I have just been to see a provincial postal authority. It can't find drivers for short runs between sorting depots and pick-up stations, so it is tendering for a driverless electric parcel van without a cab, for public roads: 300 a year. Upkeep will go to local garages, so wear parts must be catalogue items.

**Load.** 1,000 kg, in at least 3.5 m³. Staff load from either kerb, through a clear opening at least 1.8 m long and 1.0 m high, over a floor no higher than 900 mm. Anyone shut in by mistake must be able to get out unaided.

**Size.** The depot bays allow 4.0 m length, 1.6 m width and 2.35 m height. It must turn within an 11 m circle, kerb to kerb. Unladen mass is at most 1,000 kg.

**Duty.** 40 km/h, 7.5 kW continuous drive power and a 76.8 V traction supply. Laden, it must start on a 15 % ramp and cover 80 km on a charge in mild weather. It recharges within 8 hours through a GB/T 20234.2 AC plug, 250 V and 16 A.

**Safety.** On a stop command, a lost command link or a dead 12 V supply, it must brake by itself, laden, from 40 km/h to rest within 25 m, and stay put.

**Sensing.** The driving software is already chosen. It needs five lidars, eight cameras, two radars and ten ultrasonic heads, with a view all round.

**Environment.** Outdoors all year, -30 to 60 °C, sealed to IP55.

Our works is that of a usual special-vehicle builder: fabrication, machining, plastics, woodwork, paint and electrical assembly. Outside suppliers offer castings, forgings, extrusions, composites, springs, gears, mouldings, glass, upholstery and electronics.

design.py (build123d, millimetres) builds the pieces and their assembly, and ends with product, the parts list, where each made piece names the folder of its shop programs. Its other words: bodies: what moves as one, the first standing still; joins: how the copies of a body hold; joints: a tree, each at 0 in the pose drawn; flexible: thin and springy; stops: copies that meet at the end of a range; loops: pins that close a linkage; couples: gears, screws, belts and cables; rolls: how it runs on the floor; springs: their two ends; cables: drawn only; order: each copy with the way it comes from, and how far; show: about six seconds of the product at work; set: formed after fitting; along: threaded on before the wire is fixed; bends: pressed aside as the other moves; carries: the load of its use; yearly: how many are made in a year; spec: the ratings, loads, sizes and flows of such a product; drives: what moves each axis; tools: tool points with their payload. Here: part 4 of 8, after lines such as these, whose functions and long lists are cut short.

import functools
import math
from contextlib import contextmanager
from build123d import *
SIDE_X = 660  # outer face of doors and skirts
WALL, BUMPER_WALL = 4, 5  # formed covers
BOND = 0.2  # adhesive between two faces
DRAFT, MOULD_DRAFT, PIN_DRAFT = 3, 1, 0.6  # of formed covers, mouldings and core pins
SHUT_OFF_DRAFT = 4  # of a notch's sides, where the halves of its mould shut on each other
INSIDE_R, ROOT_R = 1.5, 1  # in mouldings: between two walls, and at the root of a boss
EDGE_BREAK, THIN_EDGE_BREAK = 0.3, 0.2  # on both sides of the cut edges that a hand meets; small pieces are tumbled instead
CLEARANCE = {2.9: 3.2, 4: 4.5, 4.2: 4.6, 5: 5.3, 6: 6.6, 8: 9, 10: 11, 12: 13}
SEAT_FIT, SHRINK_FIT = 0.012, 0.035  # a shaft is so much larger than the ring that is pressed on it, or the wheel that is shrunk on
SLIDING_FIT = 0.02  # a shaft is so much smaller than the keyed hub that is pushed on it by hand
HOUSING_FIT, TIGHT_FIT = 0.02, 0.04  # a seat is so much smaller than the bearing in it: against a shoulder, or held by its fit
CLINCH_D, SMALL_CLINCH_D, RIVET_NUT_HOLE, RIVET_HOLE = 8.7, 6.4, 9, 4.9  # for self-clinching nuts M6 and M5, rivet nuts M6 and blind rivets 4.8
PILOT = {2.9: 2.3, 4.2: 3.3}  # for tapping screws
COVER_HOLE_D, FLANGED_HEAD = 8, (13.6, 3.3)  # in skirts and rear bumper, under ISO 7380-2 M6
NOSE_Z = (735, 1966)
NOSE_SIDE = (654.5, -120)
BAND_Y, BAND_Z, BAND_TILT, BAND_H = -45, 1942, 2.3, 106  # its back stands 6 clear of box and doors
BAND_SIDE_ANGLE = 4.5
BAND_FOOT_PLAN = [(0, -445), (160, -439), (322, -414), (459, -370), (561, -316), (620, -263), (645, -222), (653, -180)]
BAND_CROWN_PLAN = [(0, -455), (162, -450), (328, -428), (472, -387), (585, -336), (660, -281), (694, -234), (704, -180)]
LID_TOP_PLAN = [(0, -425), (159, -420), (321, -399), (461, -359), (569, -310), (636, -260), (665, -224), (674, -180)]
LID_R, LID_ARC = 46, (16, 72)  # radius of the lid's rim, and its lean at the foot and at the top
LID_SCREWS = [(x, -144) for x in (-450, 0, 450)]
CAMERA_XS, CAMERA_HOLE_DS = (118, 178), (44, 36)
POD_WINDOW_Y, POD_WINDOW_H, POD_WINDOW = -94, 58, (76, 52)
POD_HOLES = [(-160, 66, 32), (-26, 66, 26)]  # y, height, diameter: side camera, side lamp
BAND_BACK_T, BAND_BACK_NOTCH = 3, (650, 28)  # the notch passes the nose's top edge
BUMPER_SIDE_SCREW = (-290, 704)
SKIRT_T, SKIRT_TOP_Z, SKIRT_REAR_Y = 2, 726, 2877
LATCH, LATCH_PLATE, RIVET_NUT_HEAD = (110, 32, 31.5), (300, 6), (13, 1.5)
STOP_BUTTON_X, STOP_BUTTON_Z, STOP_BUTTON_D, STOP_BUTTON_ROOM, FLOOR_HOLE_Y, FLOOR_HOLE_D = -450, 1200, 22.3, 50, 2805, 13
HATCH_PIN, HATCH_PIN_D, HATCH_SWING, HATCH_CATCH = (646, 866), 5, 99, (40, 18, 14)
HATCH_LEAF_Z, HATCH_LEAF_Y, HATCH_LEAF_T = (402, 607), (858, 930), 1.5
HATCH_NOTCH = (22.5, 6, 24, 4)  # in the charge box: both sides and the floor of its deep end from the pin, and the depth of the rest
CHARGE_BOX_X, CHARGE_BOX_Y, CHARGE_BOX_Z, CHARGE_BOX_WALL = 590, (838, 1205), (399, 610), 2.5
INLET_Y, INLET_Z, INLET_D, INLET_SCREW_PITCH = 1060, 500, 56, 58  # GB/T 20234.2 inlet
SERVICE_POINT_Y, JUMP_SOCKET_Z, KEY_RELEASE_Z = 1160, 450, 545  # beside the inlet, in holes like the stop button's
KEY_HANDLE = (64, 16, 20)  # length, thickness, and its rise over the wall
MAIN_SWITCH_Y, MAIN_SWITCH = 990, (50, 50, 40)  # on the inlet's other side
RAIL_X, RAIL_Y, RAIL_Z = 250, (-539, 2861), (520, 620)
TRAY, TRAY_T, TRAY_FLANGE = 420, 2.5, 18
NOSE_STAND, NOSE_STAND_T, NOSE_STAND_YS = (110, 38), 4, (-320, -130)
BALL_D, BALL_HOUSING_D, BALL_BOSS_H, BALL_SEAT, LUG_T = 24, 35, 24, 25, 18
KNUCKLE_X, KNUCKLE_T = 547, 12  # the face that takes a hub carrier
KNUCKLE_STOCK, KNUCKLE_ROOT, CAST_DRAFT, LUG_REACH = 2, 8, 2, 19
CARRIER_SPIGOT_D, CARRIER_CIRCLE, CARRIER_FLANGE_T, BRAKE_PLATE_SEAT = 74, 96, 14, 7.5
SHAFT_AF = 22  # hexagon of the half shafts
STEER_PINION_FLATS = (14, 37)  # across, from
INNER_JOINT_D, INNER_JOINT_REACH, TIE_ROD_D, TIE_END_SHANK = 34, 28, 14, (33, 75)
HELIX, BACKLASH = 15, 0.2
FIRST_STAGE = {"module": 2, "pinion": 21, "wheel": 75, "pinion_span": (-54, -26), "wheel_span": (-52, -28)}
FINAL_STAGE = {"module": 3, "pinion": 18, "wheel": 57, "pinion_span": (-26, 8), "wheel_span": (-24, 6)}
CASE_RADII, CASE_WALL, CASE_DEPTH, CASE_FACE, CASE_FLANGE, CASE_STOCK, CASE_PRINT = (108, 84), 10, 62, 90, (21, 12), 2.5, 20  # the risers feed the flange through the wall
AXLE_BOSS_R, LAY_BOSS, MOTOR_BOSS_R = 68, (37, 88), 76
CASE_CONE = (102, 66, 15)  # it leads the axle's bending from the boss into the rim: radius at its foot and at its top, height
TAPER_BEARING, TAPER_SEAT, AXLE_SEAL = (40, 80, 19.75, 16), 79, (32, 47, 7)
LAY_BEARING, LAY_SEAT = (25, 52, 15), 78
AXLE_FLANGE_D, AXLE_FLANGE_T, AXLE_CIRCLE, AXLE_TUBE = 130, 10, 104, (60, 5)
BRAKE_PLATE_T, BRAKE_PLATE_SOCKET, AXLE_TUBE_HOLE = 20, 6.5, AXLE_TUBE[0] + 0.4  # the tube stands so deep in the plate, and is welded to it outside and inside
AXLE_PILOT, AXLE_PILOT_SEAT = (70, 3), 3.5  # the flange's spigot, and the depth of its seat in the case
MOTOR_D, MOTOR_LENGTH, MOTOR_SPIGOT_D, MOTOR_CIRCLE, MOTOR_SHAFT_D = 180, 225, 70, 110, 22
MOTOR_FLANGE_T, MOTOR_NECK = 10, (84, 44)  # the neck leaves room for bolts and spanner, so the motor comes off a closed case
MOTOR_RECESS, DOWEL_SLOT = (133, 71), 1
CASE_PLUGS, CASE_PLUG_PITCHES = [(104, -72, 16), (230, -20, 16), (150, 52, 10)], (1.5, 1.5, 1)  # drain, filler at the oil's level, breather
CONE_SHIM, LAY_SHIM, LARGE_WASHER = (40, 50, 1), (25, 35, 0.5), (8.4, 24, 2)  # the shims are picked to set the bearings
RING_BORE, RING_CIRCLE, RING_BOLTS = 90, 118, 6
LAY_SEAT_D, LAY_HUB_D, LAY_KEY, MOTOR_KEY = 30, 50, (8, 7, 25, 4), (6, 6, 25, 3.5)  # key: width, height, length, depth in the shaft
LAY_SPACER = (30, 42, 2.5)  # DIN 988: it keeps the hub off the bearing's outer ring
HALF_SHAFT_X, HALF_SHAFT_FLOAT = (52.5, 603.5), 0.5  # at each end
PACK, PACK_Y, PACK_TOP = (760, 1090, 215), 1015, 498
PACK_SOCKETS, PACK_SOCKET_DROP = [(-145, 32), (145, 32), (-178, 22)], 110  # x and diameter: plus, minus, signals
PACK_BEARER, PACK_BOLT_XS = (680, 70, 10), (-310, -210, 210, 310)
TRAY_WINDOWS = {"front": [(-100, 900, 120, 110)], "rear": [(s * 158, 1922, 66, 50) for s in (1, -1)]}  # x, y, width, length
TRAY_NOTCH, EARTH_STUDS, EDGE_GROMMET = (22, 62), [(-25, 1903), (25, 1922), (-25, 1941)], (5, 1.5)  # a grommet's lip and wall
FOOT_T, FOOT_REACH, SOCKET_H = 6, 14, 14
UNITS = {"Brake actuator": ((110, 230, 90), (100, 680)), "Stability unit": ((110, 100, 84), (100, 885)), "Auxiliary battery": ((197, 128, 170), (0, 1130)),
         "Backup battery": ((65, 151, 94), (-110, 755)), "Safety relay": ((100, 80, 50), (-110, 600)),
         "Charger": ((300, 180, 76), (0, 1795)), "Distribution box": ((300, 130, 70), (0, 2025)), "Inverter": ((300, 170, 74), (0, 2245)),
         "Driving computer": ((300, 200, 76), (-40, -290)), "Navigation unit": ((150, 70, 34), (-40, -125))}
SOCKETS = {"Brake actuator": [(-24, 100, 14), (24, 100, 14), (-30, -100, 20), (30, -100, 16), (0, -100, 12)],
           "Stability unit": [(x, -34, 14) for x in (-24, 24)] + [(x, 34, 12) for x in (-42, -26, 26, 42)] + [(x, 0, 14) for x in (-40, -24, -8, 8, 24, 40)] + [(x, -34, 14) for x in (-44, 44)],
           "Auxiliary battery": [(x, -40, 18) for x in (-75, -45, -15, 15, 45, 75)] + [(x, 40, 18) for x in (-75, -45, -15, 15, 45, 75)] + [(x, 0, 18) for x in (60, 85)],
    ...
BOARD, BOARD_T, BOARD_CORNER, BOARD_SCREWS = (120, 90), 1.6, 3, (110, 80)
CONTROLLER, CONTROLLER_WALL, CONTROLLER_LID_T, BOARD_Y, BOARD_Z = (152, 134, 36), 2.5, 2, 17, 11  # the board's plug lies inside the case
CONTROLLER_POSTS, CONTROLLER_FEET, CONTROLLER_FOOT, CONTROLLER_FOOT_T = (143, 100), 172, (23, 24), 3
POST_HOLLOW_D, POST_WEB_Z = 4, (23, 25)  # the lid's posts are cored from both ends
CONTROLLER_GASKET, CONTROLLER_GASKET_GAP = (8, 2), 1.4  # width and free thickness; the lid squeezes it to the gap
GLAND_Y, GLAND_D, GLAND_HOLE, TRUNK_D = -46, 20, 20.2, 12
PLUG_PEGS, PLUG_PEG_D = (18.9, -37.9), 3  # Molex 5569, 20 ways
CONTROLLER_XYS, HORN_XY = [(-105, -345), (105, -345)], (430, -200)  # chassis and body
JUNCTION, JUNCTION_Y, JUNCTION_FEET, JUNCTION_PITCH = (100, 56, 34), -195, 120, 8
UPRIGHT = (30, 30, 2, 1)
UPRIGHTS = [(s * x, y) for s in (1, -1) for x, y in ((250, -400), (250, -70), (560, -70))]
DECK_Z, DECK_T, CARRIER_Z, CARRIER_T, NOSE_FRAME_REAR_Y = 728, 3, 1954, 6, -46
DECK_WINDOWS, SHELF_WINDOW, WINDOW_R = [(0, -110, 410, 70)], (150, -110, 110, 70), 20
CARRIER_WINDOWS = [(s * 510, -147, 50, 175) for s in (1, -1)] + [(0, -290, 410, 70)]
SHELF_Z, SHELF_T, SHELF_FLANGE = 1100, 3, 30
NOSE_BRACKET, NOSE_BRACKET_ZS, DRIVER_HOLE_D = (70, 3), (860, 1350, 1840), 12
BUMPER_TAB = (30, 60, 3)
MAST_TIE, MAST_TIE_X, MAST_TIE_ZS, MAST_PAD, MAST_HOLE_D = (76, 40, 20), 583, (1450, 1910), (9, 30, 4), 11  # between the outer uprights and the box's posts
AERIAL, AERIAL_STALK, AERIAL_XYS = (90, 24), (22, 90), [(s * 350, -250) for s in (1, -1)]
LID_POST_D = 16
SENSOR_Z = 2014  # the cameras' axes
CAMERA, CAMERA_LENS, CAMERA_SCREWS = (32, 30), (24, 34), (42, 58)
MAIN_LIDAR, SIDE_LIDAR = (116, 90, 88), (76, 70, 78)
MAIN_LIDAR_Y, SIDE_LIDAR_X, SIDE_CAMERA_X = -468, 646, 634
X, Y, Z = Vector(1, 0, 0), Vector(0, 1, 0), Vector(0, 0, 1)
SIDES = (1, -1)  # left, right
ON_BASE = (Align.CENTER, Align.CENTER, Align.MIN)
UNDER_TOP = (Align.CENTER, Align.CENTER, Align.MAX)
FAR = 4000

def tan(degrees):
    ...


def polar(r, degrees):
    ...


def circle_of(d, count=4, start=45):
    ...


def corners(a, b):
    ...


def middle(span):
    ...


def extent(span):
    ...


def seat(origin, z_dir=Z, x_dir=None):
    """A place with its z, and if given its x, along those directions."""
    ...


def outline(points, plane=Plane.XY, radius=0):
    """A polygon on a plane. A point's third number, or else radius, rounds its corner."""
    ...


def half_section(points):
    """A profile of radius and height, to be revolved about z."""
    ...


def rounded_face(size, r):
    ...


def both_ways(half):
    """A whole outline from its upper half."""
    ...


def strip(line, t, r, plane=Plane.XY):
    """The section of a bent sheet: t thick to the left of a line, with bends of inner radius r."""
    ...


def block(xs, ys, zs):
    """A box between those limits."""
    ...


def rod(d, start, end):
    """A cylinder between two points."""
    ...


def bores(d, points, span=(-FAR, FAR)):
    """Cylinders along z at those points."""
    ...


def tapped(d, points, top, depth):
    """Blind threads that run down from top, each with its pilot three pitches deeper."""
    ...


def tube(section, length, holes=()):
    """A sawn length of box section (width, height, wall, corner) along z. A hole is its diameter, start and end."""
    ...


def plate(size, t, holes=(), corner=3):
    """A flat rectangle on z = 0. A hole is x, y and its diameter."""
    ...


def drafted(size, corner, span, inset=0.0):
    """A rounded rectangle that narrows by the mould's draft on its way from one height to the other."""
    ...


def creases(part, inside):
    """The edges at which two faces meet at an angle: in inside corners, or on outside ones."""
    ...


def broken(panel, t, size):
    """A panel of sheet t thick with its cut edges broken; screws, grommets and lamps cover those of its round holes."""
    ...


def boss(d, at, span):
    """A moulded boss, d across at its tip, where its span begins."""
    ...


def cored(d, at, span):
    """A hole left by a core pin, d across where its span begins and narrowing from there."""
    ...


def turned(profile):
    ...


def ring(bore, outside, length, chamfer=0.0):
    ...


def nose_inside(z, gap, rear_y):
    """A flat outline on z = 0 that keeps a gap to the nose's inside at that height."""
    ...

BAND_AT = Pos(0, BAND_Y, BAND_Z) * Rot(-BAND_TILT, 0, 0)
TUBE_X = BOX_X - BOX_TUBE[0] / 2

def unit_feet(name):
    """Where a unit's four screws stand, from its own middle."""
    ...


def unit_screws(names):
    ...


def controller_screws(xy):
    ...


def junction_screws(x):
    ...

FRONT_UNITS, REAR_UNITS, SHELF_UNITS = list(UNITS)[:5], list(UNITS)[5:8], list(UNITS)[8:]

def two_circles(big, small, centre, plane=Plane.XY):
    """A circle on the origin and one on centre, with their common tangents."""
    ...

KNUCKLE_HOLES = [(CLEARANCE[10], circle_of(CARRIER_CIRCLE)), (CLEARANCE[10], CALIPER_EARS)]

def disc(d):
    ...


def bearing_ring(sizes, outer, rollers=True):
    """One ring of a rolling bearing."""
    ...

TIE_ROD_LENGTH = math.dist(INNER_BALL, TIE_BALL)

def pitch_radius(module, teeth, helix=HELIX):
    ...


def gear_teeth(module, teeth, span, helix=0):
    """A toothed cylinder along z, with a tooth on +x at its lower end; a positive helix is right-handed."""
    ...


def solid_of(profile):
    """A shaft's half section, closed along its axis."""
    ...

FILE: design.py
def make_steering_motor_output():  # the worm wheel
    across, _ = STEER_PINION_FLATS
    with BuildPart() as wheel:
        revolve(half_section([(0, 1), (16, 1), (16, 12.1), (32.9, 12.1), (32.9, 41.9), (0, 41.9)]), Axis.Z)
        add(rod(18, (0, 0, 0), (0, 0, 20)) & block((-10, 10), (-across / 2 - 0.03, across / 2 + 0.03), (0, 20)), mode=Mode.SUBTRACT)
    return wheel.part


def make_inner_joint_housing():  # about the ball, with the rod toward +z
    face = -INNER_JOINT_REACH
    with BuildPart() as housing:
        revolve(half_section([(0, face - 16), (6, face - 16), (7, face - 15), (7, face), (INNER_JOINT_D / 2, face), (INNER_JOINT_D / 2, 3), (14, 6), (0, 6)]), Axis.Z)
        Sphere(BALL_D / 2 + 0.03, mode=Mode.SUBTRACT)
    return housing.part


def make_tie_rod():
    end = TIE_ROD_LENGTH - 36
    with BuildPart() as link:
        Sphere(BALL_D / 2)
        revolve(half_section([(0, 0), (5.5, 0), (5.5, 22), (TIE_ROD_D / 2, 28), (TIE_ROD_D / 2, end - 1), (TIE_ROD_D / 2 - 1, end), (0, end)]), Axis.Z)
    return link.part


def make_tie_rod_end():  # about the ball, with the stud toward +z and the shank toward +x
    r, (start, tip) = 18, TIE_END_SHANK
    with BuildPart() as end:
        revolve(half_section([(0, -17), (r, -17, 5), (r, 5), (r - 1, 6), (0, 6)]), Axis.Z)
        add([Solid.make_cone(5, 10.5, 18, Plane((15, 0, 0), z_dir=X)), rod(21, (start, 0, 0), (tip, 0, 0))])
        Sphere(BALL_D / 2 + 0.03, mode=Mode.SUBTRACT)
        add(rod(TIE_ROD_D, (start, 0, 0), (tip, 0, 0)), mode=Mode.SUBTRACT)
    return end.part


# ================================================================ rear drive
def centres(stage):
    return pitch_radius(stage["module"], stage["pinion"] + stage["wheel"])


LAY_Y = centres(FINAL_STAGE)
MOTOR_Y = LAY_Y + centres(FIRST_STAGE)
FIRST_RATIO, FINAL_RATIO = (stage["wheel"] / stage["pinion"] for stage in (FIRST_STAGE, FINAL_STAGE))


def case_outline(grow, z):
    return two_circles(CASE_RADII[0] + grow, CASE_RADII[1] + grow, (MOTOR_Y, 0), Plane.XY.offset(z))


def on_case_flange(*spots):
    """Places along the flange's middle: a share of the way from the axle to the motor, and a bearing."""
    return [tuple(Vector(MOTOR_Y * share, 0) + Vector(*polar(CASE_RADII[0] + extent(CASE_RADII) * share + CASE_FLANGE[0] / 2, angle)))[:2] for share, angle in spots]


CASE_TANGENT = math.degrees(math.acos(-extent(CASE_RADII) / MOTOR_Y))
CASE_BOLTS = on_case_flange(*[(share, s * angle) for s in SIDES for share, angle in ((0, 155), (0, 100), (0.42, CASE_TANGENT), (0.92, CASE_TANGENT), (1, 30))])
CASE_DOWELS = on_case_flange((0, 128), (1, -58))
DOWEL_LINE = math.degrees(math.atan2(CASE_DOWELS[1][1] - CASE_DOWELS[0][1], CASE_DOWELS[1][0] - CASE_DOWELS[0][0]))
MOTOR_BOLTS = [(MOTOR_Y + x, y) for x, y in circle_of(MOTOR_CIRCLE)]
CASE_BORES = [(0, TAPER_BEARING[1] - HOUSING_FIT, TAPER_SEAT), (LAY_Y, LAY_BEARING[1] - HOUSING_FIT, LAY_SEAT), (LAY_Y, 44, LAY_SEAT + 2)]  # place, diameter, floor


def gear_case_pattern(motor_side):
    """The outside of one half as cast: x runs from the axle to the motor, z out from the joint."""
    (flange_w, flange_t), low, top = CASE_FLANGE, -CASE_STOCK, CASE_DEPTH + CASE_WALL
    bosses = [(0, AXLE_BOSS_R, CASE_FACE + CASE_STOCK), (LAY_Y, *LAY_BOSS)] + [(MOTOR_Y, MOTOR_BOSS_R, CASE_FACE + CASE_STOCK)] * motor_side
    with BuildPart() as pattern:
        extrude(case_outline(flange_w, low), amount=flange_t - low, dir=Z, taper=CAST_DRAFT)
        extrude(case_outline(0, flange_t), amount=top - flange_t, dir=Z, taper=CAST_DRAFT)
        for x, r, face in bosses:
            extrude(Pos(x, 0, top) * disc(2 * r), amount=face - top, taper=2 * CAST_DRAFT)
        with Locations((0, 0, top)):
            Cone(*CASE_CONE, align=ON_BASE)
    return pattern.part


def gear_case_core(motor_side):
    """The room for the gears and the rough bores, with its print."""
    low = -CASE_STOCK
    cored = [(0, TAPER_BEARING[1] - 5, TAPER_SEAT - CASE_STOCK), (LAY_Y, LAY_BEARING[1] - 5, LAY_SEAT - CASE_STOCK)]
    cored += [(MOTOR_Y, *MOTOR_RECESS)] * motor_side
    with BuildPart() as core:
        extrude(case_outline(-CASE_WALL, low), amount=CASE_DEPTH - low, dir=Z, taper=CAST_DRAFT)
        fillet(core.edges().group_by(Axis.Z)[-1], 4)
        extrude(case_outline(-CASE_WALL, low), amount=CASE_PRINT, dir=-Z, taper=2 * CAST_DRAFT)
        for x, d, floor in cored:
            extrude(Pos(x, 0, CASE_DEPTH) * disc(d), amount=floor - CASE_DEPTH, taper=CAST_DRAFT)
    return core.part


def case_holes(points, motor_side):
    """The halves face each other, so one pattern is the other's mirror image."""
    return [(x, -y if motor_side else y) for x, y in points]


def gear_case(motor_side):
    with BuildPart() as case:
        add(gear_case_pattern(motor_side))
        add(gear_case_core(motor_side), mode=Mode.SUBTRACT)
        add(block((-FAR, FAR), (-FAR, FAR), (0, CASE_FACE)), mode=Mode.INTERSECT)
        for x, d, floor in CASE_BORES:
            add(bores(d, [(x, 0)], (CASE_DEPTH - 1, floor)), mode=Mode.SUBTRACT)
        add(bores(AXLE_SEAL[1], [(0, 0)]) + bores(AXLE_PILOT[0], [(0, 0)], (CASE_FACE - AXLE_PILOT_SEAT, CASE_FACE)) + tapped(10, circle_of(AXLE_CIRCLE), CASE_FACE, 18), mode=Mode.SUBTRACT)
        add(bores(8 if motor_side else CLEARANCE[8], CASE_BOLTS) + bores(8, case_holes(CASE_DOWELS, motor_side)), mode=Mode.SUBTRACT)
        if motor_side:
            add(bores(MOTOR_SPIGOT_D, [(MOTOR_Y, 0)]) + bores(10, MOTOR_BOLTS, (CASE_DEPTH, CASE_FACE)), mode=Mode.SUBTRACT)
        else:
            with BuildSketch():  # the second dowel only clocks the cover
                with Locations(CASE_DOWELS[1]):
                    SlotCenterToCenter(DOWEL_SLOT, 8, rotation=DOWEL_LINE)
            extrude(amount=CASE_FLANGE[1], mode=Mode.SUBTRACT)
            add([hole for x, y, d in CASE_PLUGS for hole in bores(d, [(x, y)], (CASE_DEPTH - 5, FAR))], mode=Mode.SUBTRACT)
    return case.part


def make_gear_case():
    return gear_case(motor_side=True)


def make_gear_case_cover():
    return gear_case(motor_side=False)


def keyway(shaft_d, key):
    """The slot in a hub's bore, toward +x."""
    width, height, _, depth = key
    return block((0, shaft_d / 2 + height - depth + 0.3), (-width / 2, width / 2), (-FAR, FAR))


def key_seat(shaft_d, key, z):
    width, _, length, depth = key
    with BuildPart() as slot:
        with BuildSketch(Plane.YZ.offset(shaft_d / 2 - depth)):
            with Locations((0, z)):
                SlotOverall(length, width, rotation=90)
        extrude(amount=10)
    return slot.part


def parallel_key(key):
    width, height, length, _ = key
    with BuildPart() as piece:
        with BuildSketch():
            SlotOverall(length, width)
        extrude(amount=height)
    return piece.part


def make_motor_key():
    return parallel_key(MOTOR_KEY)


def make_layshaft_key():
    return parallel_key(LAY_KEY)


def make_motor_pinion():
    with BuildPart() as pinion:
        add(gear_teeth(FIRST_STAGE["module"], FIRST_STAGE["pinion"], FIRST_STAGE["pinion_span"], HELIX))
        add([*bores(MOTOR_SHAFT_D, [(0, 0)]), keyway(MOTOR_SHAFT_D, MOTOR_KEY)], mode=Mode.SUBTRACT)
    return pinion.part


LAY_SHOULDER = LAY_SEAT - LAY_BEARING[2]
LAY_HUB_END = LAY_SPACER[2] - LAY_SHOULDER
LAY_KEY_Z = (FIRST_STAGE["wheel_span"][1] - LAY_SHOULDER) / 2


def make_layshaft_wheel():
    span = FIRST_STAGE["wheel_span"]
    with BuildPart() as wheel:
        add(gear_teeth(FIRST_STAGE["module"], FIRST_STAGE["wheel"], span, -HELIX))
        add(bores(LAY_HUB_D, [(0, 0)], (LAY_HUB_END, span[0])))
        add([*bores(LAY_SEAT_D, [(0, 0)]), keyway(LAY_SEAT_D, LAY_KEY)], mode=Mode.SUBTRACT)
    return wheel.part


def layshaft_profile(teeth_r):
    journal, wheel_seat, (low, high), wheel_face = (LAY_BEARING[0] + SEAT_FIT) / 2, (LAY_SEAT_D + SHRINK_FIT) / 2, FINAL_STAGE["pinion_span"], FIRST_STAGE["wheel_span"][1]
    return [(journal - 0.5, -LAY_SEAT), (journal, 0.5 - LAY_SEAT), (journal, -LAY_SHOULDER), (wheel_seat - 0.5, -LAY_SHOULDER), (wheel_seat, 0.5 - LAY_SHOULDER), (wheel_seat, wheel_face), (20, wheel_face), (20, low),
            (teeth_r, low), (teeth_r, high), (16, high), (16, LAY_SHOULDER - LAY_SHIM[2]), (journal, LAY_SHOULDER - LAY_SHIM[2]), (journal, LAY_SEAT - 0.5), (journal - 0.5, LAY_SEAT)]


def make_layshaft():
    with BuildPart() as shaft:
        revolve(solid_of(layshaft_profile(22)), Axis.Z)
        add(gear_teeth(FINAL_STAGE["module"], FINAL_STAGE["pinion"], FINAL_STAGE["pinion_span"], -HELIX))
        add(key_seat(LAY_SEAT_D, LAY_KEY, LAY_KEY_Z), mode=Mode.SUBTRACT)
    return shaft.part


def make_ring_gear():
    with BuildPart() as gear:
        add(gear_teeth(FINAL_STAGE["module"], FINAL_STAGE["wheel"], FINAL_STAGE["wheel_span"], HELIX))
        add(bores(RING_BORE, [(0, 0)]) + bores(10, circle_of(RING_CIRCLE, RING_BOLTS, 0)), mode=Mode.SUBTRACT)
    return gear.part


def make_layshaft_bearing_outer_ring():
    return bearing_ring(LAY_BEARING, outer=True)


def make_layshaft_bearing_inner_ring():
    return bearing_ring(LAY_BEARING, outer=False)


def shim(sizes):
    return ring(sizes[0] + 0.1, *sizes[1:])


def make_layshaft_shim():
    return shim(LAY_SHIM)


def make_layshaft_spacer():
    return shim(LAY_SPACER)


def make_cone_shim():
    return shim(CONE_SHIM)


def make_taper_bearing_cup():  # from its back
    _, outside, _, width = TAPER_BEARING
    return turned([(32.4, 0), (outside / 2, 0, 1.5), (outside / 2, width), (36.4, width)])


def make_taper_bearing_cone():  # with its rollers, from the cup's back
    bore, _, width, _ = TAPER_BEARING
    return turned([(bore / 2, 1.75), (26, 1.75), (26, 3.5), (33.23, 3.5), (36.35, 16), (29, 17.5), (29, width), (bore / 2, width, 1.5)])


def make_differential_case():  # with its cross pin and planets
    low, high = FINAL_STAGE["wheel_span"]
    journal, shoulder, sleeve, pilot = (TAPER_BEARING[0] + SEAT_FIT) / 2, TAPER_SEAT - TAPER_BEARING[2] - CONE_SHIM[2], AXLE_SEAL[0] / 2 + 0.05, RING_BORE / 2 - 0.02
    with BuildPart() as case:
        revolve(half_section([(sleeve, -78), (journal, -78), (journal, -shoulder), (26, -shoulder), (26, low - 2), (pilot - 2, low - 2), (pilot, low), (pilot, high), (70, high), (70, high + 10), (46, high + 10), (44, 34),
                              (26, 48), (26, shoulder), (journal, shoulder), (journal, 78), (sleeve, 78), (sleeve, 20), (35, 20), (35, -20), (sleeve, -20)]), Axis.Z)
        add([rod(10, (-36, 0, 0), (36, 0, 0)), *[Solid.make_cone(8, 14.5, 13, Plane((s * 19, 0, 0), z_dir=X * s)) for s in SIDES]])
        add(bores(CLEARANCE[10], circle_of(RING_CIRCLE, RING_BOLTS, 0)), mode=Mode.SUBTRACT)
    return case.part


def make_side_gear():
    r = AXLE_SEAL[0] / 2
    with BuildPart() as gear:
        revolve(half_section([(0, 8.4), (19, 8.4), (32, 14.9), (32, 19.9), (r, 19.9), (r, CASE_FACE + 2), (r - 1, CASE_FACE + 4), (0, CASE_FACE + 4)]), Axis.Z)
        with BuildSketch(Plane.XY.offset(HALF_SHAFT_X[0] - HALF_SHAFT_FLOAT)):
            RegularPolygon(SHAFT_AF / 2 + 0.05, 6, major_radius=False)
        extrude(amount=60, mode=Mode.SUBTRACT)
    return gear.part


def make_axle_seal():
    r, big, w = AXLE_SEAL[0] / 2, AXLE_SEAL[1] / 2, AXLE_SEAL[2]
    return turned([(r + 1, w), (big, w), (big, 0), (big - 2, 0), (big - 2, w - 2), (r + 2.5, w - 2), (r + 2.5, 1), (r, 1.5), (r, 2.5)])


def make_half_shaft():
    length, r = extent(HALF_SHAFT_X), SHAFT_AF / 2
    with BuildPart() as shaft:
        with BuildSketch():
            RegularPolygon(r, 6, major_radius=False)
        extrude(amount=length)
        revolve(solid_of([(r - 1, 0), (r + 3, 4), (r + 3, length - 4), (r - 1, length)]), Axis.Z, mode=Mode.INTERSECT)
    return shaft.part


AXLE_TUBE_X = (CASE_FACE + AXLE_FLANGE_T, KNUCKLE_X - BRAKE_PLATE_T + BRAKE_PLATE_SOCKET)


def make_axle_tube():
    return ring(AXLE_TUBE[0] - 2 * AXLE_TUBE[1], AXLE_TUBE[0], extent(AXLE_TUBE_X))


AXLE_FLANGE_BORE, AXLE_SPIGOT_D = AXLE_TUBE[0] - 2 * AXLE_TUBE[1] - 6, AXLE_PILOT[0] - 0.05


def make_axle_flange():  # face and spigot are cut after welding, in line with the hub's seat
    bore, spigot, length = AXLE_FLANGE_BORE / 2, AXLE_SPIGOT_D / 2, AXLE_PILOT[1]
    with BuildPart() as flange:
        revolve(half_section([(bore, -length), (spigot - 0.5, -length), (spigot, 0.5 - length), (spigot, 0), (AXLE_FLANGE_D / 2, 0), (AXLE_FLANGE_D / 2, AXLE_FLANGE_T), (bore, AXLE_FLANGE_T)]), Axis.Z)
        add(bores(CLEARANCE[10], circle_of(AXLE_CIRCLE)), mode=Mode.SUBTRACT)
    return flange.part


def make_brake_plate():  # sits round the axle tube's end, and takes hub carrier and caliper
    half = [(-62, 30, 12), (-92, 42, 8), (-97, 70, 12), (-66, 76, 10), (20, 64, 40), (64, 30, 40)]
    with BuildPart() as flange:
        extrude(outline(both_ways(half)), amount=BRAKE_PLATE_T)
        add(bores(CARRIER_SPIGOT_D, [(0, 0)], (BRAKE_PLATE_T - BRAKE_PLATE_SEAT, BRAKE_PLATE_T)) + bores(AXLE_TUBE_HOLE, [(0, 0)]), mode=Mode.SUBTRACT)
        for d, points in KNUCKLE_HOLES:
            add(bores(d, points), mode=Mode.SUBTRACT)
    return flange.part


def make_drive_motor_stator():  # from its flange, with the shaft toward +z
    r, length, spigot, neck, shield = MOTOR_D / 2, MOTOR_LENGTH, MOTOR_SPIGOT_D / 2 - 0.02, MOTOR_NECK[0] / 2, -MOTOR_NECK[1]
    with BuildPart() as stator:
        revolve(half_section([(15.05, 4), (spigot - 0.5, 4), (spigot, 3.5), (spigot, 0), (74, 0), (74, -MOTOR_FLANGE_T), (neck, -MOTOR_FLANGE_T), (neck, shield), (74, shield), (r - 9, shield - 6),
                              (r - 9, 16 - length), (50, 14 - length), (46, -length), (0, -length), (0, 12 - length),
                              (15.05, 12 - length), (15.05, 32 - length), (55.6, 32 - length), (55.6, shield - 8), (15.05, shield - 8)]), Axis.Z)
        with Locations((0, 0, -length / 2 - 17)):
            with PolarLocations(r - 6, 24):
                Box(12, 4, length - 78)
        add(block((-42, 42), (r - 14, r + 30), (-150, -60)))  # terminal box
        add(bores(CLEARANCE[10], circle_of(MOTOR_CIRCLE), (0, -MOTOR_FLANGE_T)), mode=Mode.SUBTRACT)
    return stator.part


def make_drive_motor_rotor():
    low, high = (CASE_FACE + z for z in FIRST_STAGE["pinion_span"])
    r, length, shield = (MOTOR_SHAFT_D - SLIDING_FIT) / 2, MOTOR_LENGTH, -MOTOR_NECK[1]
    with BuildPart() as rotor:
        revolve(solid_of([(15, 12.2 - length), (15, 32.2 - length), (22, 32.2 - length), (22, 45 - length), (55, 45 - length), (55, shield - 20), (22, shield - 20), (22, shield - 8.2), (15, shield - 8.2), (15, low),
                          (r, low), (r, high - 1), (r - 0.5, high - 0.5)]), Axis.Z)
        add(tapped(8, [(0, 0)], high, 20), mode=Mode.SUBTRACT)
        add(key_seat(MOTOR_SHAFT_D, MOTOR_KEY, (low + high) / 2), mode=Mode.SUBTRACT)
    return rotor.part


def case_plug(d, head):
    with BuildPart() as plug:
        with BuildSketch():
            RegularPolygon(d / 2 + 3, 6, major_radius=False)
        extrude(amount=7)
        Cylinder(d / 2, CASE_WALL, align=UNDER_TOP)
        Cylinder(d / 2 + 1, head, align=ON_BASE)
    return plug.part


def make_oil_plug():
    return case_plug(CASE_PLUGS[0][2], 8)


def make_breather():
    return case_plug(CASE_PLUGS[2][2], 22)


# ================================================================ electrics
def make_traction_battery():  # from the middle of its lid
    w, length, h = PACK
    top = RAIL_Z[0] - PACK_BEARER[2] - PACK_TOP
    with BuildPart() as pack:
        with BuildSketch():
            RectangleRounded(w, length, 25)
        extrude(amount=-h)
        with BuildSketch(Plane.XY.offset(-50)):  # the lid's flange
            RectangleRounded(w + 30, length, 30)
        extrude(amount=-6)
        with BuildSketch(Plane.XY.offset(-h)):  # ribs of the tray
            with GridLocations(w / 2 - 20, length / 4 - 12, 2, 4):
                RectangleRounded(w / 2 - 70, length / 4 - 60, 15)
        extrude(amount=8, taper=30, mode=Mode.SUBTRACT)
        for s in SIDES:
            end = s * length / 2
            add([block((-340, 340), (end - s * 8, end + s * 65), (top - 10, top)), block((-340, 340), (end - s * 8, end), (-10, top))])
            add(bores(CLEARANCE[10], [(x, end + s * PACK_BEARER[1] / 2) for x in PACK_BOLT_XS]), mode=Mode.SUBTRACT)
        add([rod(d, (x, length / 2, -PACK_SOCKET_DROP), (x, length / 2 + 30, -PACK_SOCKET_DROP)) for x, d in PACK_SOCKETS])
        add([block((w / 2, w / 2 + 34), (-55, 55), (-162, -98)), block((w / 2, w / 2 + 44), (-40, 40), (-136, -124))])  # service plug
    return pack.part


def boxed_unit(name, fins=0):
    """A bought unit on four feet, with its sockets on top."""
    (w, length, h), _ = UNITS[name]
    with BuildPart() as unit:
        add(plate((w, length), h, corner=10))
        if fins:
            with Locations((0, 0, h)):
                with GridLocations((w - 30) / fins, 0, fins, 1):
                    Box((w - 30) / fins - 4, length / 3, 16, mode=Mode.SUBTRACT)
        with BuildSketch():
            with Locations(*unit_feet(name)):
                RectangleRounded(2 * FOOT_REACH, 22, 5)
                Circle(CLEARANCE[6] / 2, mode=Mode.SUBTRACT)
        extrude(amount=FOOT_T)
        add([socket for x, y, d in SOCKETS[name] for socket in bores(d, [(x, y)], (h - 10, h + SOCKET_H))])
    return unit.part


def make_brake_actuator():  # electric cylinder, twin master cylinder and reservoir
    (w, length, h), _ = UNITS["Brake actuator"]
    with BuildPart() as actuator:
        add(boxed_unit("Brake actuator"))
        add(Pos(0, -30, h) * plate((80, 96), 56, corner=18))
        add(bores(42, [(0, -30)], (h + 56, h + 72)))
    return actuator.part


def make_stability_unit():
    return boxed_unit("Stability unit")


def make_auxiliary_battery():
    return boxed_unit("Auxiliary battery")


def make_backup_battery():
    return boxed_unit("Backup battery")


def make_safety_relay():
    return boxed_unit("Safety relay")


def make_charger():
    return boxed_unit("Charger", fins=18)


def make_distribution_box():
    return boxed_unit("Distribution box")


def make_inverter():
    return boxed_unit("Inverter", fins=18)


def make_navigation_unit():
    return boxed_unit("Navigation unit")


def make_aerial():  # on its stalk, just under the band's plastic lid
    (d, t), (stalk, high) = AERIAL, AERIAL_STALK
    return turned([(0, -20), (4, -20), (4, 0), (stalk / 2, 0), (stalk / 2, high), (d / 2, high), (d / 2, high + t, 10), (0, high + t)])


def make_driving_computer():
    (w, length, h), _ = UNITS["Driving computer"]
    with BuildPart() as computer:
        add(boxed_unit("Driving computer", fins=18))
        for s in SIDES:  # its two fans, with their guards
            add(Pos(s * 65, -10, h) * plate((120, 120), 25, [(0, 0, 112)], corner=8))
            add([*bores(40, [(s * 65, -10)], (h, h + 25)), block((s * 65 - 58, s * 65 + 58), (-13, -7), (h + 21, h + 25))])
            add([Pos(s * 65, -10, h + 23) * ring(d, d + 4, 2) for d in (54, 72, 90)])
    return computer.part


def make_earth_stud():  # ISO 13918 PT
    return turned([(0, 0), (4.5, 0), (4.5, 1), (3.6, 1), (3.6, 2), (4, 2), (4, 15.3), (3.3, 16), (0, 16)])


EARTH_LUG = (16, 1.5, 30, 8)  # ring, thickness, reach, barrel
EARTH_WASHER = (10.5, 20, 2)  # round the weld collar, on a spot of bare metal


def make_earth_lug():  # its lead leaves toward +x
    d, t, reach, barrel = EARTH_LUG
    with BuildPart() as lug:
        add([ring(8.4, d, t), block((6, 20), (-barrel / 2, barrel / 2), (0, t)), rod(barrel, (16, 0, barrel / 2 + 0.2), (reach, 0, barrel / 2 + 0.2))])
    return lug.part


def edge_grommet(window, t):
    """A U-shaped strip round a window's edge, from the underside of its sheet."""
    lip, wall = EDGE_GROMMET

    def grown(by):
        return rounded_face([v + 2 * by for v in window[2:]], WINDOW_R + by)
    with BuildPart() as edging:
        extrude(Pos(0, 0, -wall) * (grown(lip) - grown(-wall)), amount=t + 2 * wall, dir=Z)
        extrude(grown(lip + 1) - grown(0), amount=t, dir=Z, mode=Mode.SUBTRACT)
    return edging.part


def make_tray_grommet():
    return edge_grommet(TRAY_WINDOWS["rear"][0], TRAY_T)


def make_deck_grommet():
    return edge_grommet(DECK_WINDOWS[0], DECK_T)


def make_shelf_grommet():
    return edge_grommet(SHELF_WINDOW, SHELF_T)


def make_carrier_side_grommet():
    return edge_grommet(CARRIER_WINDOWS[0], CARRIER_T)


def make_carrier_middle_grommet():
    return edge_grommet(CARRIER_WINDOWS[2], CARRIER_T)


def make_horn():
    with BuildPart() as horn:
        revolve(half_section([(0, 0), (14, 0), (14, 8), (30, 12), (44, 26), (44, 34), (20, 42), (0, 42)]), Axis.Z)
        Cylinder(4, 16, align=UNDER_TOP)
    return horn.part


def make_controller_board():
    pegs = [(s * PLUG_PEGS[0], PLUG_PEGS[1], PLUG_PEG_D) for s in SIDES]
    return plate(BOARD, BOARD_T, [(x, y, CLEARANCE[2.9]) for x, y in corners(*BOARD_SCREWS)] + pegs, BOARD_CORNER)


BOARD_SCREW_XYS = [(x, y + BOARD_Y) for x, y in corners(*BOARD_SCREWS)]


def controller_post_hollows():
    return [cored(POST_HOLLOW_D, at, (0, POST_WEB_Z[0])) for at in corners(*CONTROLLER_POSTS)]


def controller_room():
    """The inside of a controller's case, round the posts for its lid."""
    (w, length, h), wall = CONTROLLER, CONTROLLER_WALL
    with BuildPart() as room:
        add(drafted((w, length), 6, (h, wall), wall))
        add([boss(6, at, (h, 1)) for at in corners(*CONTROLLER_POSTS)], mode=Mode.SUBTRACT)
        fillet(creases(room.part, inside=False).filter_by_position(Axis.Z, wall + 1, h - 1), 2 * ROOT_R)
        fillet(room.faces().sort_by(Axis.Z)[0].edges(), INSIDE_R)
    return room.part


def make_controller_case():
    w, length, h = CONTROLLER
    with BuildPart() as case:
        add(drafted((w, length), 6, (0, h)))
        with BuildSketch():
            with Locations(*controller_screws((0, 0))):
                RectangleRounded(*CONTROLLER_FOOT, 5)
                Circle(CLEARANCE[6] / 2, mode=Mode.SUBTRACT)
            Rectangle(w + 10, CONTROLLER_FOOT[1])
        extrude(amount=CONTROLLER_FOOT_T)
        fillet(creases(case.part, inside=True).group_by(Axis.Z)[-1], INSIDE_R)
        add(controller_room(), mode=Mode.SUBTRACT)
        add([boss(6, at, (BOARD_Z, 1)) for at in BOARD_SCREW_XYS])
        fillet(creases(case.part, inside=True).filter_by(GeomType.CIRCLE), ROOT_R)
        add([cored(PILOT[2.9] + 0.1, at, span) for ats, span in ((corners(*CONTROLLER_POSTS), (h, POST_WEB_Z[1])), (BOARD_SCREW_XYS, (BOARD_Z, 2))) for at in ats], mode=Mode.SUBTRACT)
        add(controller_post_hollows(), mode=Mode.SUBTRACT)
    return case.part

CONTROLLER_LID_HOLES = [(x, y, CLEARANCE[2.9]) for x, y in corners(*CONTROLLER_POSTS)]


def make_controller_lid():
    return plate(CONTROLLER[:2], CONTROLLER_LID_T, [*CONTROLLER_LID_HOLES, (0, GLAND_Y, GLAND_HOLE)], corner=6)


def make_controller_gasket():
    width, t = CONTROLLER_GASKET
    with BuildPart() as gasket:
        add(plate(CONTROLLER[:2], t, CONTROLLER_LID_HOLES, corner=6))
        add(plate([v - 2 * width for v in CONTROLLER[:2]], t), mode=Mode.SUBTRACT)
    return gasket.part


def make_cable_gland():  # with its seal and dome nut
    r = GLAND_D / 2
    with BuildPart() as gland:
        revolve(solid_of([(r - 0.7, -9), (r, -8.3), (r, 0), (12, 0), (12, 20), (8, 27)]), Axis.Z)
        add([Pos(0, 0, z) * hex_nut(TRUNK_D, 25, high) for z, high in ((0, 6.5), (7.5, 10))])
        Cylinder(TRUNK_D / 2, 60, mode=Mode.SUBTRACT)
    return gland.part


def make_harness_junction():  # the leads leave its +y face
    with BuildPart() as junction:
        add(plate(JUNCTION[:2], JUNCTION[2], corner=6))
        add(plate((JUNCTION_FEET + 22, 22), FOOT_T, [(s * JUNCTION_FEET / 2, 0, CLEARANCE[6]) for s in SIDES], corner=5))
        add(bores(TRUNK_D + 8, [(0, 0)], (JUNCTION[2], JUNCTION[2] + SOCKET_H)))
    return junction.part


# ---------------------------------------------------------------- charging
CHARGE_BOX_AT = seat((SIDE_X - SKIRT_T, middle(CHARGE_BOX_Y), middle(CHARGE_BOX_Z)), X)
CHARGE_BOX_DEPTH = SIDE_X - SKIRT_T - CHARGE_BOX_X
CHARGE_BOX_PIN = (HATCH_PIN[1] - middle(CHARGE_BOX_Y), HATCH_PIN[0] - SIDE_X + SKIRT_T)


def charge_box_body(inset):
    with BuildPart() as body:
        add(drafted((extent(CHARGE_BOX_Y), extent(CHARGE_BOX_Z)), 5, (0, inset - CHARGE_BOX_DEPTH), inset))
        fillet(body.edges().group_by(Axis.Z)[0], INSIDE_R + CHARGE_BOX_WALL - inset)
    return body.part


def charge_box_notch():
    """Through the top wall, and on outward: the hatch swings through its deep end, and is pushed into the rest to open."""
    (pin_x, pin_z), (before, behind, under, shallow), lean = CHARGE_BOX_PIN, HATCH_NOTCH, tan(SHUT_OFF_DRAFT)
    start, step, end, deep = pin_x - before, pin_x - behind, extent(CHARGE_BOX_Y) / 2 - 8, under - pin_z
    shape = [(start, 0), (start + deep * lean, -deep), (step - (deep - shallow) * lean, -deep), (step, -shallow), (end - shallow * lean, -shallow), (end, 0)]
    with BuildPart() as notch:
        extrude(outline(shape, Plane.XZ.offset(2 * CHARGE_BOX_WALL - extent(CHARGE_BOX_Z) / 2)), amount=FAR, dir=Y)
    return notch.part


def charge_box_moulding():
    """From the middle of its mouth, with z out and y up."""
    (w, h), wall, floor = (extent(CHARGE_BOX_Y), extent(CHARGE_BOX_Z)), CHARGE_BOX_WALL, -CHARGE_BOX_DEPTH
    inlet = (INLET_Y - middle(CHARGE_BOX_Y), INLET_Z - middle(CHARGE_BOX_Z))
    screws = [(inlet[0] + x, inlet[1] + y) for x, y in corners(INLET_SCREW_PITCH, INLET_SCREW_PITCH)]
    with BuildPart() as box:
        add(charge_box_body(0))
        extrude(outline([(-w / 2 - 12, -h / 2 - 14), (w / 2 + 12, -h / 2 - 14), (w / 2 + 12, h / 2 - 12), (-w / 2 - 12, h / 2 - 12)], radius=4), amount=-wall)
        fillet(creases(box.part, inside=True).filter_by_position(Axis.Z, -wall - 0.1, -wall + 0.1), INSIDE_R)
        add([boss(8, at, (floor - 8, floor)) for at in screws])
        fillet(creases(box.part, inside=True).group_by(Axis.Z)[0], ROOT_R)
        add([charge_box_body(wall), charge_box_notch()], mode=Mode.SUBTRACT)
        service = [(SERVICE_POINT_Y - middle(CHARGE_BOX_Y), z - middle(CHARGE_BOX_Z)) for z in (JUMP_SOCKET_Z, KEY_RELEASE_Z)]
        add([*bores(PILOT[4.2], screws), *bores(INLET_D + 0.6, [inlet]), *bores(STOP_BUTTON_D, [*service, (MAIN_SWITCH_Y - middle(CHARGE_BOX_Y), inlet[1])])], mode=Mode.SUBTRACT)
    return box.part


def make_charge_box():
    x, z = CHARGE_BOX_PIN
    with BuildPart() as box:
        add(charge_box_moulding())
        add(rod(HATCH_PIN_D + 0.1, (x, -FAR, z), (x, FAR, z)), mode=Mode.SUBTRACT)
    return box.part


def make_hatch_hinge():  # about its pin
    reach, (low, high) = SIDE_X - SKIRT_T - HATCH_PIN[0], HATCH_LEAF_Z
    with BuildPart() as leaf:
        extrude(strip([(-7, low), (reach, low), (reach, high), (-7, high)], HATCH_LEAF_T, HATCH_LEAF_T, Plane.XZ.offset(HATCH_PIN[1] - HATCH_LEAF_Y[0])), amount=-extent(HATCH_LEAF_Y))
        Cylinder(HATCH_PIN_D / 2 + 0.15, FAR, mode=Mode.SUBTRACT)
    return leaf.part


HATCH_PIN_HEAD = (8, 2)


def make_hatch_pin():
    length, (head, high) = extent(CHARGE_BOX_Z), HATCH_PIN_HEAD
    return turned([(0, 0), (HATCH_PIN_D / 2, 0), (HATCH_PIN_D / 2, length), (head / 2, length), (head / 2, length + high), (0, length + high)])


def make_hatch_catch():
    return plate(HATCH_CATCH[:2], HATCH_CATCH[2], corner=2)


def make_charge_inlet():
    with BuildPart() as inlet:
        add(plate((72, 72), 4, [(x, y, CLEARANCE[4.2]) for x, y in corners(INLET_SCREW_PITCH, INLET_SCREW_PITCH)], corner=7))
        add(bores(INLET_D, [(0, 0)], (-45, 0)) + bores(64, [(0, 0)], (4, 34)))
        add(Pos(0, 0, 8) * ring(44, 56, 26), mode=Mode.SUBTRACT)
        add(bores(7, [(0, 0), *circle_of(30, 6, 0)], (10, 34)), mode=Mode.SUBTRACT)
    return inlet.part


SERVICE_POINT_DEPTH = 40


def service_point(bore, depth):
    """A body with an M22 thread for a panel, from under its collar."""
    return turned([(0, -SERVICE_POINT_DEPTH), (9, -SERVICE_POINT_DEPTH), (9, -14), (11, -14), (11, 0), (15, 0), (15, 6, 2), (bore / 2, 6), (bore / 2, 6 - depth), (0, 6 - depth)])


def make_main_switch():  # from behind its panel; the key comes out when it is off
    with BuildPart() as switch:
        with BuildSketch():
            RectangleRounded(*MAIN_SWITCH[:2], 6)
        extrude(amount=-MAIN_SWITCH[2])
        Cylinder(11, 14, align=ON_BASE)
        with BuildSketch(Plane.XY.offset(14)):
            SlotOverall(20, 6)
        extrude(amount=30)
    return switch.part


def make_jump_socket():
    return service_point(16, 18)


def make_key_release_body():
    return service_point(14, 36)


def make_key_release_plug():  # the key frees the handle, which winds both cables in
    length, thick, rise = KEY_HANDLE
    with BuildPart() as plug:
        add(bores(13.9, [(0, 0)], (-30, rise)))
        with BuildSketch(Plane.XY.offset(rise)):
            SlotOverall(length, thick)
        extrude(amount=thick)
        add(block((-4, 4), (-1, 1), (rise - 6, rise + thick)), mode=Mode.SUBTRACT)
    return plug.part


# ================================================================ nose frame and sensors
CARRIER_TOP = CARRIER_Z + CARRIER_T
SHELF_HALF = UPRIGHTS[0][0] - UPRIGHT[0] / 2
SHELF_Y = (UPRIGHTS[0][1] - UPRIGHT[1] / 2, UPRIGHTS[1][1] + UPRIGHT[1] / 2)
CONTROLLER_SCREWS = [at for xy in CONTROLLER_XYS for at in controller_screws(xy) + junction_screws(xy[0])]
DECK_BOLTS = [(s * RAIL_X, y) for s in SIDES for y in NOSE_STAND_YS]
LID_H = LID_R * (polar(1, LID_ARC[1])[1] - polar(1, LID_ARC[0])[1])
LID_TOP = BAND_H + BOND + LID_H
LID_UNDERSIDE = LID_TOP - WALL * polar(1, LID_ARC[1])[1]


def band_point(x, y, h):
    return (BAND_AT * Pos(x, y, h)).position


# Sensors stand on the carrier and look along their own -y.
CAMERA_ATS = ([Pos(s * x, y, CARRIER_TOP) for s in SIDES for x, y in zip(CAMERA_XS, (MAIN_LIDAR_Y + 22, MAIN_LIDAR_Y + 27))]
              + [Pos(s * SIDE_CAMERA_X, band_point(0, *POD_HOLES[0][:2]).Y, CARRIER_TOP) * Rot(0, 0, s * 90) for s in SIDES])
MAIN_LIDAR_AT = Pos(0, MAIN_LIDAR_Y, CARRIER_TOP)
SIDE_LIDAR_ATS = [Pos(s * SIDE_LIDAR_X, band_point(0, POD_WINDOW_Y, POD_WINDOW_H).Y, CARRIER_TOP) * Rot(0, 0, s * 90) for s in SIDES]


def lidar_screws(size):
    return [(s * (size[0] / 2 - 10), size[1] + 9) for s in SIDES]


SENSOR_SCREWS = [(at * Pos(x, y)).position for ats, points in ((CAMERA_ATS, [(0, y) for y in CAMERA_SCREWS]), ([MAIN_LIDAR_AT], lidar_screws(MAIN_LIDAR)), (SIDE_LIDAR_ATS, lidar_screws(SIDE_LIDAR)))
                 for at in ats for x, y in points]


def nose_plate(z, gap, t, windows, holes, rear_y=NOSE_FRAME_REAR_Y):
    with BuildPart() as piece:
        with BuildSketch():
            add(nose_inside(z, gap, rear_y))
            for x, y, w, length in windows:
                with Locations((x, y)):
                    RectangleRounded(w, length, WINDOW_R, mode=Mode.SUBTRACT)
            for d, points in holes:
                with Locations(*points):
                    Circle(d / 2, mode=Mode.SUBTRACT)
        extrude(amount=t, dir=Z)
    return piece.part


def make_nose_deck():
    return nose_plate(NOSE_Z[0], 4, DECK_T, DECK_WINDOWS, [(CLEARANCE[8], [*DECK_BOLTS, HORN_XY]), (CLINCH_D, CONTROLLER_SCREWS)])


def make_sensor_carrier():
    return nose_plate(CARRIER_TOP, 3, CARRIER_T, CARRIER_WINDOWS, [(4, [(p.X, p.Y) for p in SENSOR_SCREWS]), (CLEARANCE[8], AERIAL_XYS)], band_point(0, BOND, CARRIER_Z - BAND_Z).Y)


def make_nose_upright():
    return tube(UPRIGHT, CARRIER_Z - DECK_Z - DECK_T)


def make_nose_side_upright():
    holes = [(d, (0, 0, z - DECK_Z - DECK_T), (0, y, z - DECK_Z - DECK_T)) for z in NOSE_BRACKET_ZS for d, y in ((CLEARANCE[6], -20), (DRIVER_HOLE_D, 20))]
    return tube(UPRIGHT, CARRIER_Z - DECK_Z - DECK_T, holes)


def make_mast_tie():
    return plate(MAST_TIE[:2], MAST_TIE[2], [(TUBE_X - MAST_TIE_X, 0, 8)], corner=0)


def make_computer_shelf():  # from its top face
    with BuildPart() as shelf:
        line = [(SHELF_HALF, -SHELF_FLANGE), (SHELF_HALF, 0), (-SHELF_HALF, 0), (-SHELF_HALF, -SHELF_FLANGE)]
        extrude(strip(line, SHELF_T, 4, Plane.XZ.offset(-SHELF_Y[0])), amount=-extent(SHELF_Y))
        add(bores(CLINCH_D, unit_screws(SHELF_UNITS)), mode=Mode.SUBTRACT)
        with BuildSketch():
            with Locations(SHELF_WINDOW[:2]):
                RectangleRounded(*SHELF_WINDOW[2:], WINDOW_R)
        extrude(amount=-SHELF_T, mode=Mode.SUBTRACT)
    return shelf.part


def make_nose_bracket():  # from its screw on the upright's front face
    (high, t), (x, y) = NOSE_BRACKET, UPRIGHTS[2]
    y -= UPRIGHT[1] / 2

    def skin(dy):
        return (NOSE_SIDE[0] + (y + dy - NOSE_SIDE[1]) * tan(DRAFT) - WALL - BOND - x, dy)
    with BuildPart() as bracket:
        extrude(strip([(-14, -t), skin(-t), skin(42)], t, 4), amount=high / 2, both=True)
        Cylinder(CLINCH_D / 2, 20, rotation=(90, 0, 0), mode=Mode.SUBTRACT)
    return bracket.part


def make_bumper_tab():  # from its screw, with z out and y up
    (width, reach, t), top = BUMPER_TAB, DECK_Z - BUMPER_SIDE_SCREW[1]
    with BuildPart() as tab:
        extrude(strip([(-12, 0), (top, 0), (top, -reach)][::-1], t, 4, Plane.YZ), amount=width / 2, both=True)
        Cylinder(SMALL_CLINCH_D / 2, 20, mode=Mode.SUBTRACT)
    return tab.part


LID_POST_TOPS = [band_point(x, y, LID_UNDERSIDE) for x, y in LID_SCREWS]
LID_POST_LENGTH = round((LID_POST_TOPS[0].Z - CARRIER_TOP) / math.cos(math.radians(BAND_TILT)) - LID_POST_D / 2 * tan(BAND_TILT) - 0.05, 1)


def make_lid_post():  # from its top
    with BuildPart() as post:
        Cylinder(LID_POST_D / 2, LID_POST_LENGTH, align=UNDER_TOP)
        add(tapped(6, [(0, 0)], 0, 18), mode=Mode.SUBTRACT)
    return post.part


def make_band_back(edge_break=EDGE_BREAK):
    foot, crown, top = (plan[-1][0] - plan[-1][1] * tan(BAND_SIDE_ANGLE) for plan in (BAND_FOOT_PLAN, BAND_CROWN_PLAN, LID_TOP_PLAN))
    x, h = BAND_BACK_NOTCH
    half = [(x, 0), (x, h), (foot - 1 + (crown - foot) * h / BAND_H, h), (crown - 1, BAND_H, 3), (crown - 11, BAND_H + LID_H * 0.6, 30), (top, BAND_H + LID_H - 1, 30)]
    with BuildPart() as back:
        extrude(outline(half + [(-p[0], *p[1:]) for p in half[::-1]]), amount=BAND_BACK_T)
    return broken(back.part, BAND_BACK_T, edge_break)


def make_camera():
    (w, depth), (lens_d, lens), axis = CAMERA, CAMERA_LENS, SENSOR_Z - CARRIER_TOP
    with BuildPart() as camera:
        add([block((-w / 2, w / 2), (0, depth), (axis - w / 2, axis + w / 2)), block((-8, 8), (6, depth), (0, axis)), block((-10, 10), (0, CAMERA_SCREWS[1] + 8), (0, 4))])
        add([rod(lens_d, (0, 0, axis), (0, 3 - lens, axis)), rod(lens_d - 8, (0, 0, axis), (0, -lens, axis)), rod(9, (0, depth, axis), (0, depth + 6, axis))])
        add(bores(CLEARANCE[4], [(0, y) for y in CAMERA_SCREWS], (0, 4)), mode=Mode.SUBTRACT)
    return camera.part


def lidar(size):
    w, depth, h = size
    with BuildPart() as scanner:
        add(block((-w / 2, w / 2), (0, depth), (0, h)))
        chamfer(scanner.edges().filter_by(Axis.Z), 4)
        add([block((-w / 2, w / 2), (depth - 6, depth + 18), (0, 4)), rod(16, (0, depth, h / 2), (0, depth + 14, h / 2))])
        add(block((8 - w / 2, w / 2 - 8), (0, 1), (h * 0.3, h - 8)), mode=Mode.SUBTRACT)
        add(bores(CLEARANCE[4], lidar_screws(size), (0, 4)), mode=Mode.SUBTRACT)
    return scanner.part


def make_main_lidar():
    return lidar(MAIN_LIDAR)


def make_side_lidar():
    return lidar(SIDE_LIDAR)


def make_side_lamp():
    r = POD_HOLES[1][2] / 2
    return turned([(0, -12), (r - 0.1, -12), (r - 0.1, BOND), (r + 2, BOND), (r + 2, 1.5), (r - 3, 3), (0, 4)])


# ================================================================ standard fasteners
def hex_bolt(d, length):
    across, high = {8: (13, 5.3), 10: (16, 6.4), 12: (18, 7.5)}[d]
    with BuildPart() as bolt:
        with BuildSketch():
            RegularPolygon(across / 2, 6, major_radius=False)
        extrude(amount=high)
        Cylinder(d / 2, length, align=UNDER_TOP)
    return bolt.part


def round_head_screw(d, length, head_d, head_h, dome=0.0):
    with BuildPart() as screw:
        revolve(half_section([(0, -length), (d / 2 - 0.4, -length), (d / 2, 0.6 - length), (d / 2, 0), (head_d / 2, 0), (head_d / 2, head_h, dome or 0.3), (0, head_h)]), Axis.Z)
        with BuildSketch(Plane.XY.offset(head_h)):
            RegularPolygon(d / 3, 6, major_radius=False)
        extrude(amount=-head_h / 2, mode=Mode.SUBTRACT)
    return screw.part


def flanged_screw(d, length):
    head_d, head_h = FLANGED_HEAD
    with BuildPart() as screw:
        add(round_head_screw(d, length, 10, head_h, 2))
        add(ring(d, head_d, 1.2))
    return screw.part


def hex_nut(d, across, high, insert=0.0):
    with BuildPart() as nut:
        with BuildSketch():
            RegularPolygon(across / 2, 6, major_radius=False)
        extrude(amount=high)
        Cylinder(across / 2 - 0.6, high + insert, align=ON_BASE)
        Cylinder(d / 2, 3 * high, mode=Mode.SUBTRACT)
    return nut.part


def dowel(d, length):
    return turned([(0, 0), (d / 2 - 0.8, 0), (d / 2, 0.8), (d / 2, length - 0.8), (d / 2 - 0.8, length), (0, length)])


def clinch_nut(d, hole, outside, high):
    return turned([(d / 2, -0.9), (hole / 2, -0.9), (hole / 2, 0), (outside / 2, 0), (outside / 2, high), (d / 2, high)])


def countersunk_screw(d, length, head_d):
    with BuildPart() as screw:
        revolve(half_section([(0, -length), (d / 2 - 0.6, -length), (d / 2, 0.6 - length), (d / 2, (d - head_d) / 2), (head_d / 2, 0), (0, 0)]), Axis.Z)
        with BuildSketch():
            RegularPolygon(d / 3, 6, major_radius=False)
        extrude(amount=-2.4, mode=Mode.SUBTRACT)
    return screw.part


def blind_rivet(grip):
    """A 4.8 rivet with a closed end, as set."""
    return turned([(0, 0.6), (1.4, 0.6), (1.4, 1.8), (3.2, 1.5), (4.75, 0.6), (4.75, 0), (2.4, 0), (2.4, -grip), (3, -grip), (3.5, -grip - 1.9), (2.6, -grip - 4.8), (0, -grip - 4.8)])


def make_rivet_nut():
    d, t = RIVET_NUT_HEAD
    return turned([(3.6, t), (d / 2, t), (d / 2, 0), (RIVET_NUT_HOLE / 2, 0), (RIVET_NUT_HOLE / 2, -13.6), (4.05, -14), (3, -14), (3, -7.5), (3.6, -7.5)])


def make_tee_nut():
    return turned([(3, 1.3), (9.5, 1.3), (9.5, 0), (4, 0), (4, -7.7), (3, -7.7)])


# ================================================================ where the pieces go, and in which order
PLACES, BODIES, JOINS, ORDER = {}, {"frame": []}, [], []
JOINTS, LOOPS, COUPLES, STOPS, SPRINGS, BENDS, DRIVES, WHEELS = [], [], [], [], [], [], [], []
benches = [ORDER]  # the van's steps, then those of each group that is being built aside
HAND = {1: "left", -1: "right"}


def listed(vector):
    return [round(v, 4) + 0.0 for v in Vector(vector)]


def axis_of(at, local=Z):
    return (at * Pos(local)).position - at.position


def on_side(s, x, y, z):
    """A place on the van's side, with its z pointing out and its y up."""
    return seat((s * x, y, z), X * s, Y * s)


def place(name, ats, body="frame"):
    """Sets copies of a piece at those places, and gives their names."""
    ats = [ats] if isinstance(ats, Location) else list(ats)
    first = len(PLACES.setdefault(name, []))
    PLACES[name] += ats
    names = [f"{name}-{first + k + 1}" for k in range(len(ats))]
    BODIES.setdefault(body, []).extend(names)
    return names


def where(copy):
    name, number = copy.rsplit("-", 1)
    return PLACES[name][int(number) - 1]


def put(names, way=None, travel=60, then=None, **how):
    """One step for each direction; without a way, each copy comes along its own z. Seen from its place, it may go on by then: a move, or a list of them."""
    steps = {}
    for name in names:
        steps.setdefault(tuple(listed(axis_of(where(name)) if way is None else Vector(way).normalized())), []).append(name)
    for direction, some in steps.items():
        course = {"path": [listed(move) for move in [Vector(direction) * travel, *(then if isinstance(then, list) else [then])]]} if then else {"from": list(direction), "travel": travel}
        benches[-1].append({"put": some, **course, **how})


def join(kind, these, those):
    """Joins two lists of copies in pairs; the shorter list repeats."""
    JOINS.extend([these[k % len(these)], those[k % len(those)], kind] for k in range(max(len(these), len(those))))


def fit(name, ats, way=None, travel=60, body="frame", then=None, **joins):
    names = place(name, ats, body)
    put(names, way, travel, then)
    for kind, those in joins.items():
        join(kind, names, those)
    return names


@contextmanager
def group(name, way, travel, **how):
    benches.append([])
    yield
    steps = benches.pop()
    benches[-1].append({"group": name, "steps": steps})
    put([f"@{name}"], way, travel, **how)


def joint(name, kind, on, at, axis, span=None, **more):
    """A joint has the name of the body that it moves."""
    JOINTS.append({"name": name, "type": kind, "on": on, "moves": name, "at": listed(at), "axis": listed(axis), **({"range": span} if span else {}), **more})


def close_loop(first, second, at, axis=None):
    LOOPS.append({"between": [first, second], "at": listed(at), **({"axis": listed(axis)} if axis else {"type": "ball"})})


def copies(name, piece):
    return [at * piece for at in PLACES[name]]


def shim_fork(name, centre, axis, width, body, way):
    """Two shims, slid in beside an eye of that width."""
    fit(name, [seat(Vector(centre) + axis * k * width / 2, axis * k) for k in SIDES], way, 50, body)


def pin_through(name, centre, axis, grip, body, travel, then=None):
    """An M12 bolt that enters from the axis's side, and its nut."""
    centre = Vector(centre)
    fit(name, seat(centre + axis * grip / 2, axis), travel=travel, body=body)
    fit("Lock nut", seat(centre - axis * grip / 2, -axis), travel=27, body=body, then=then)
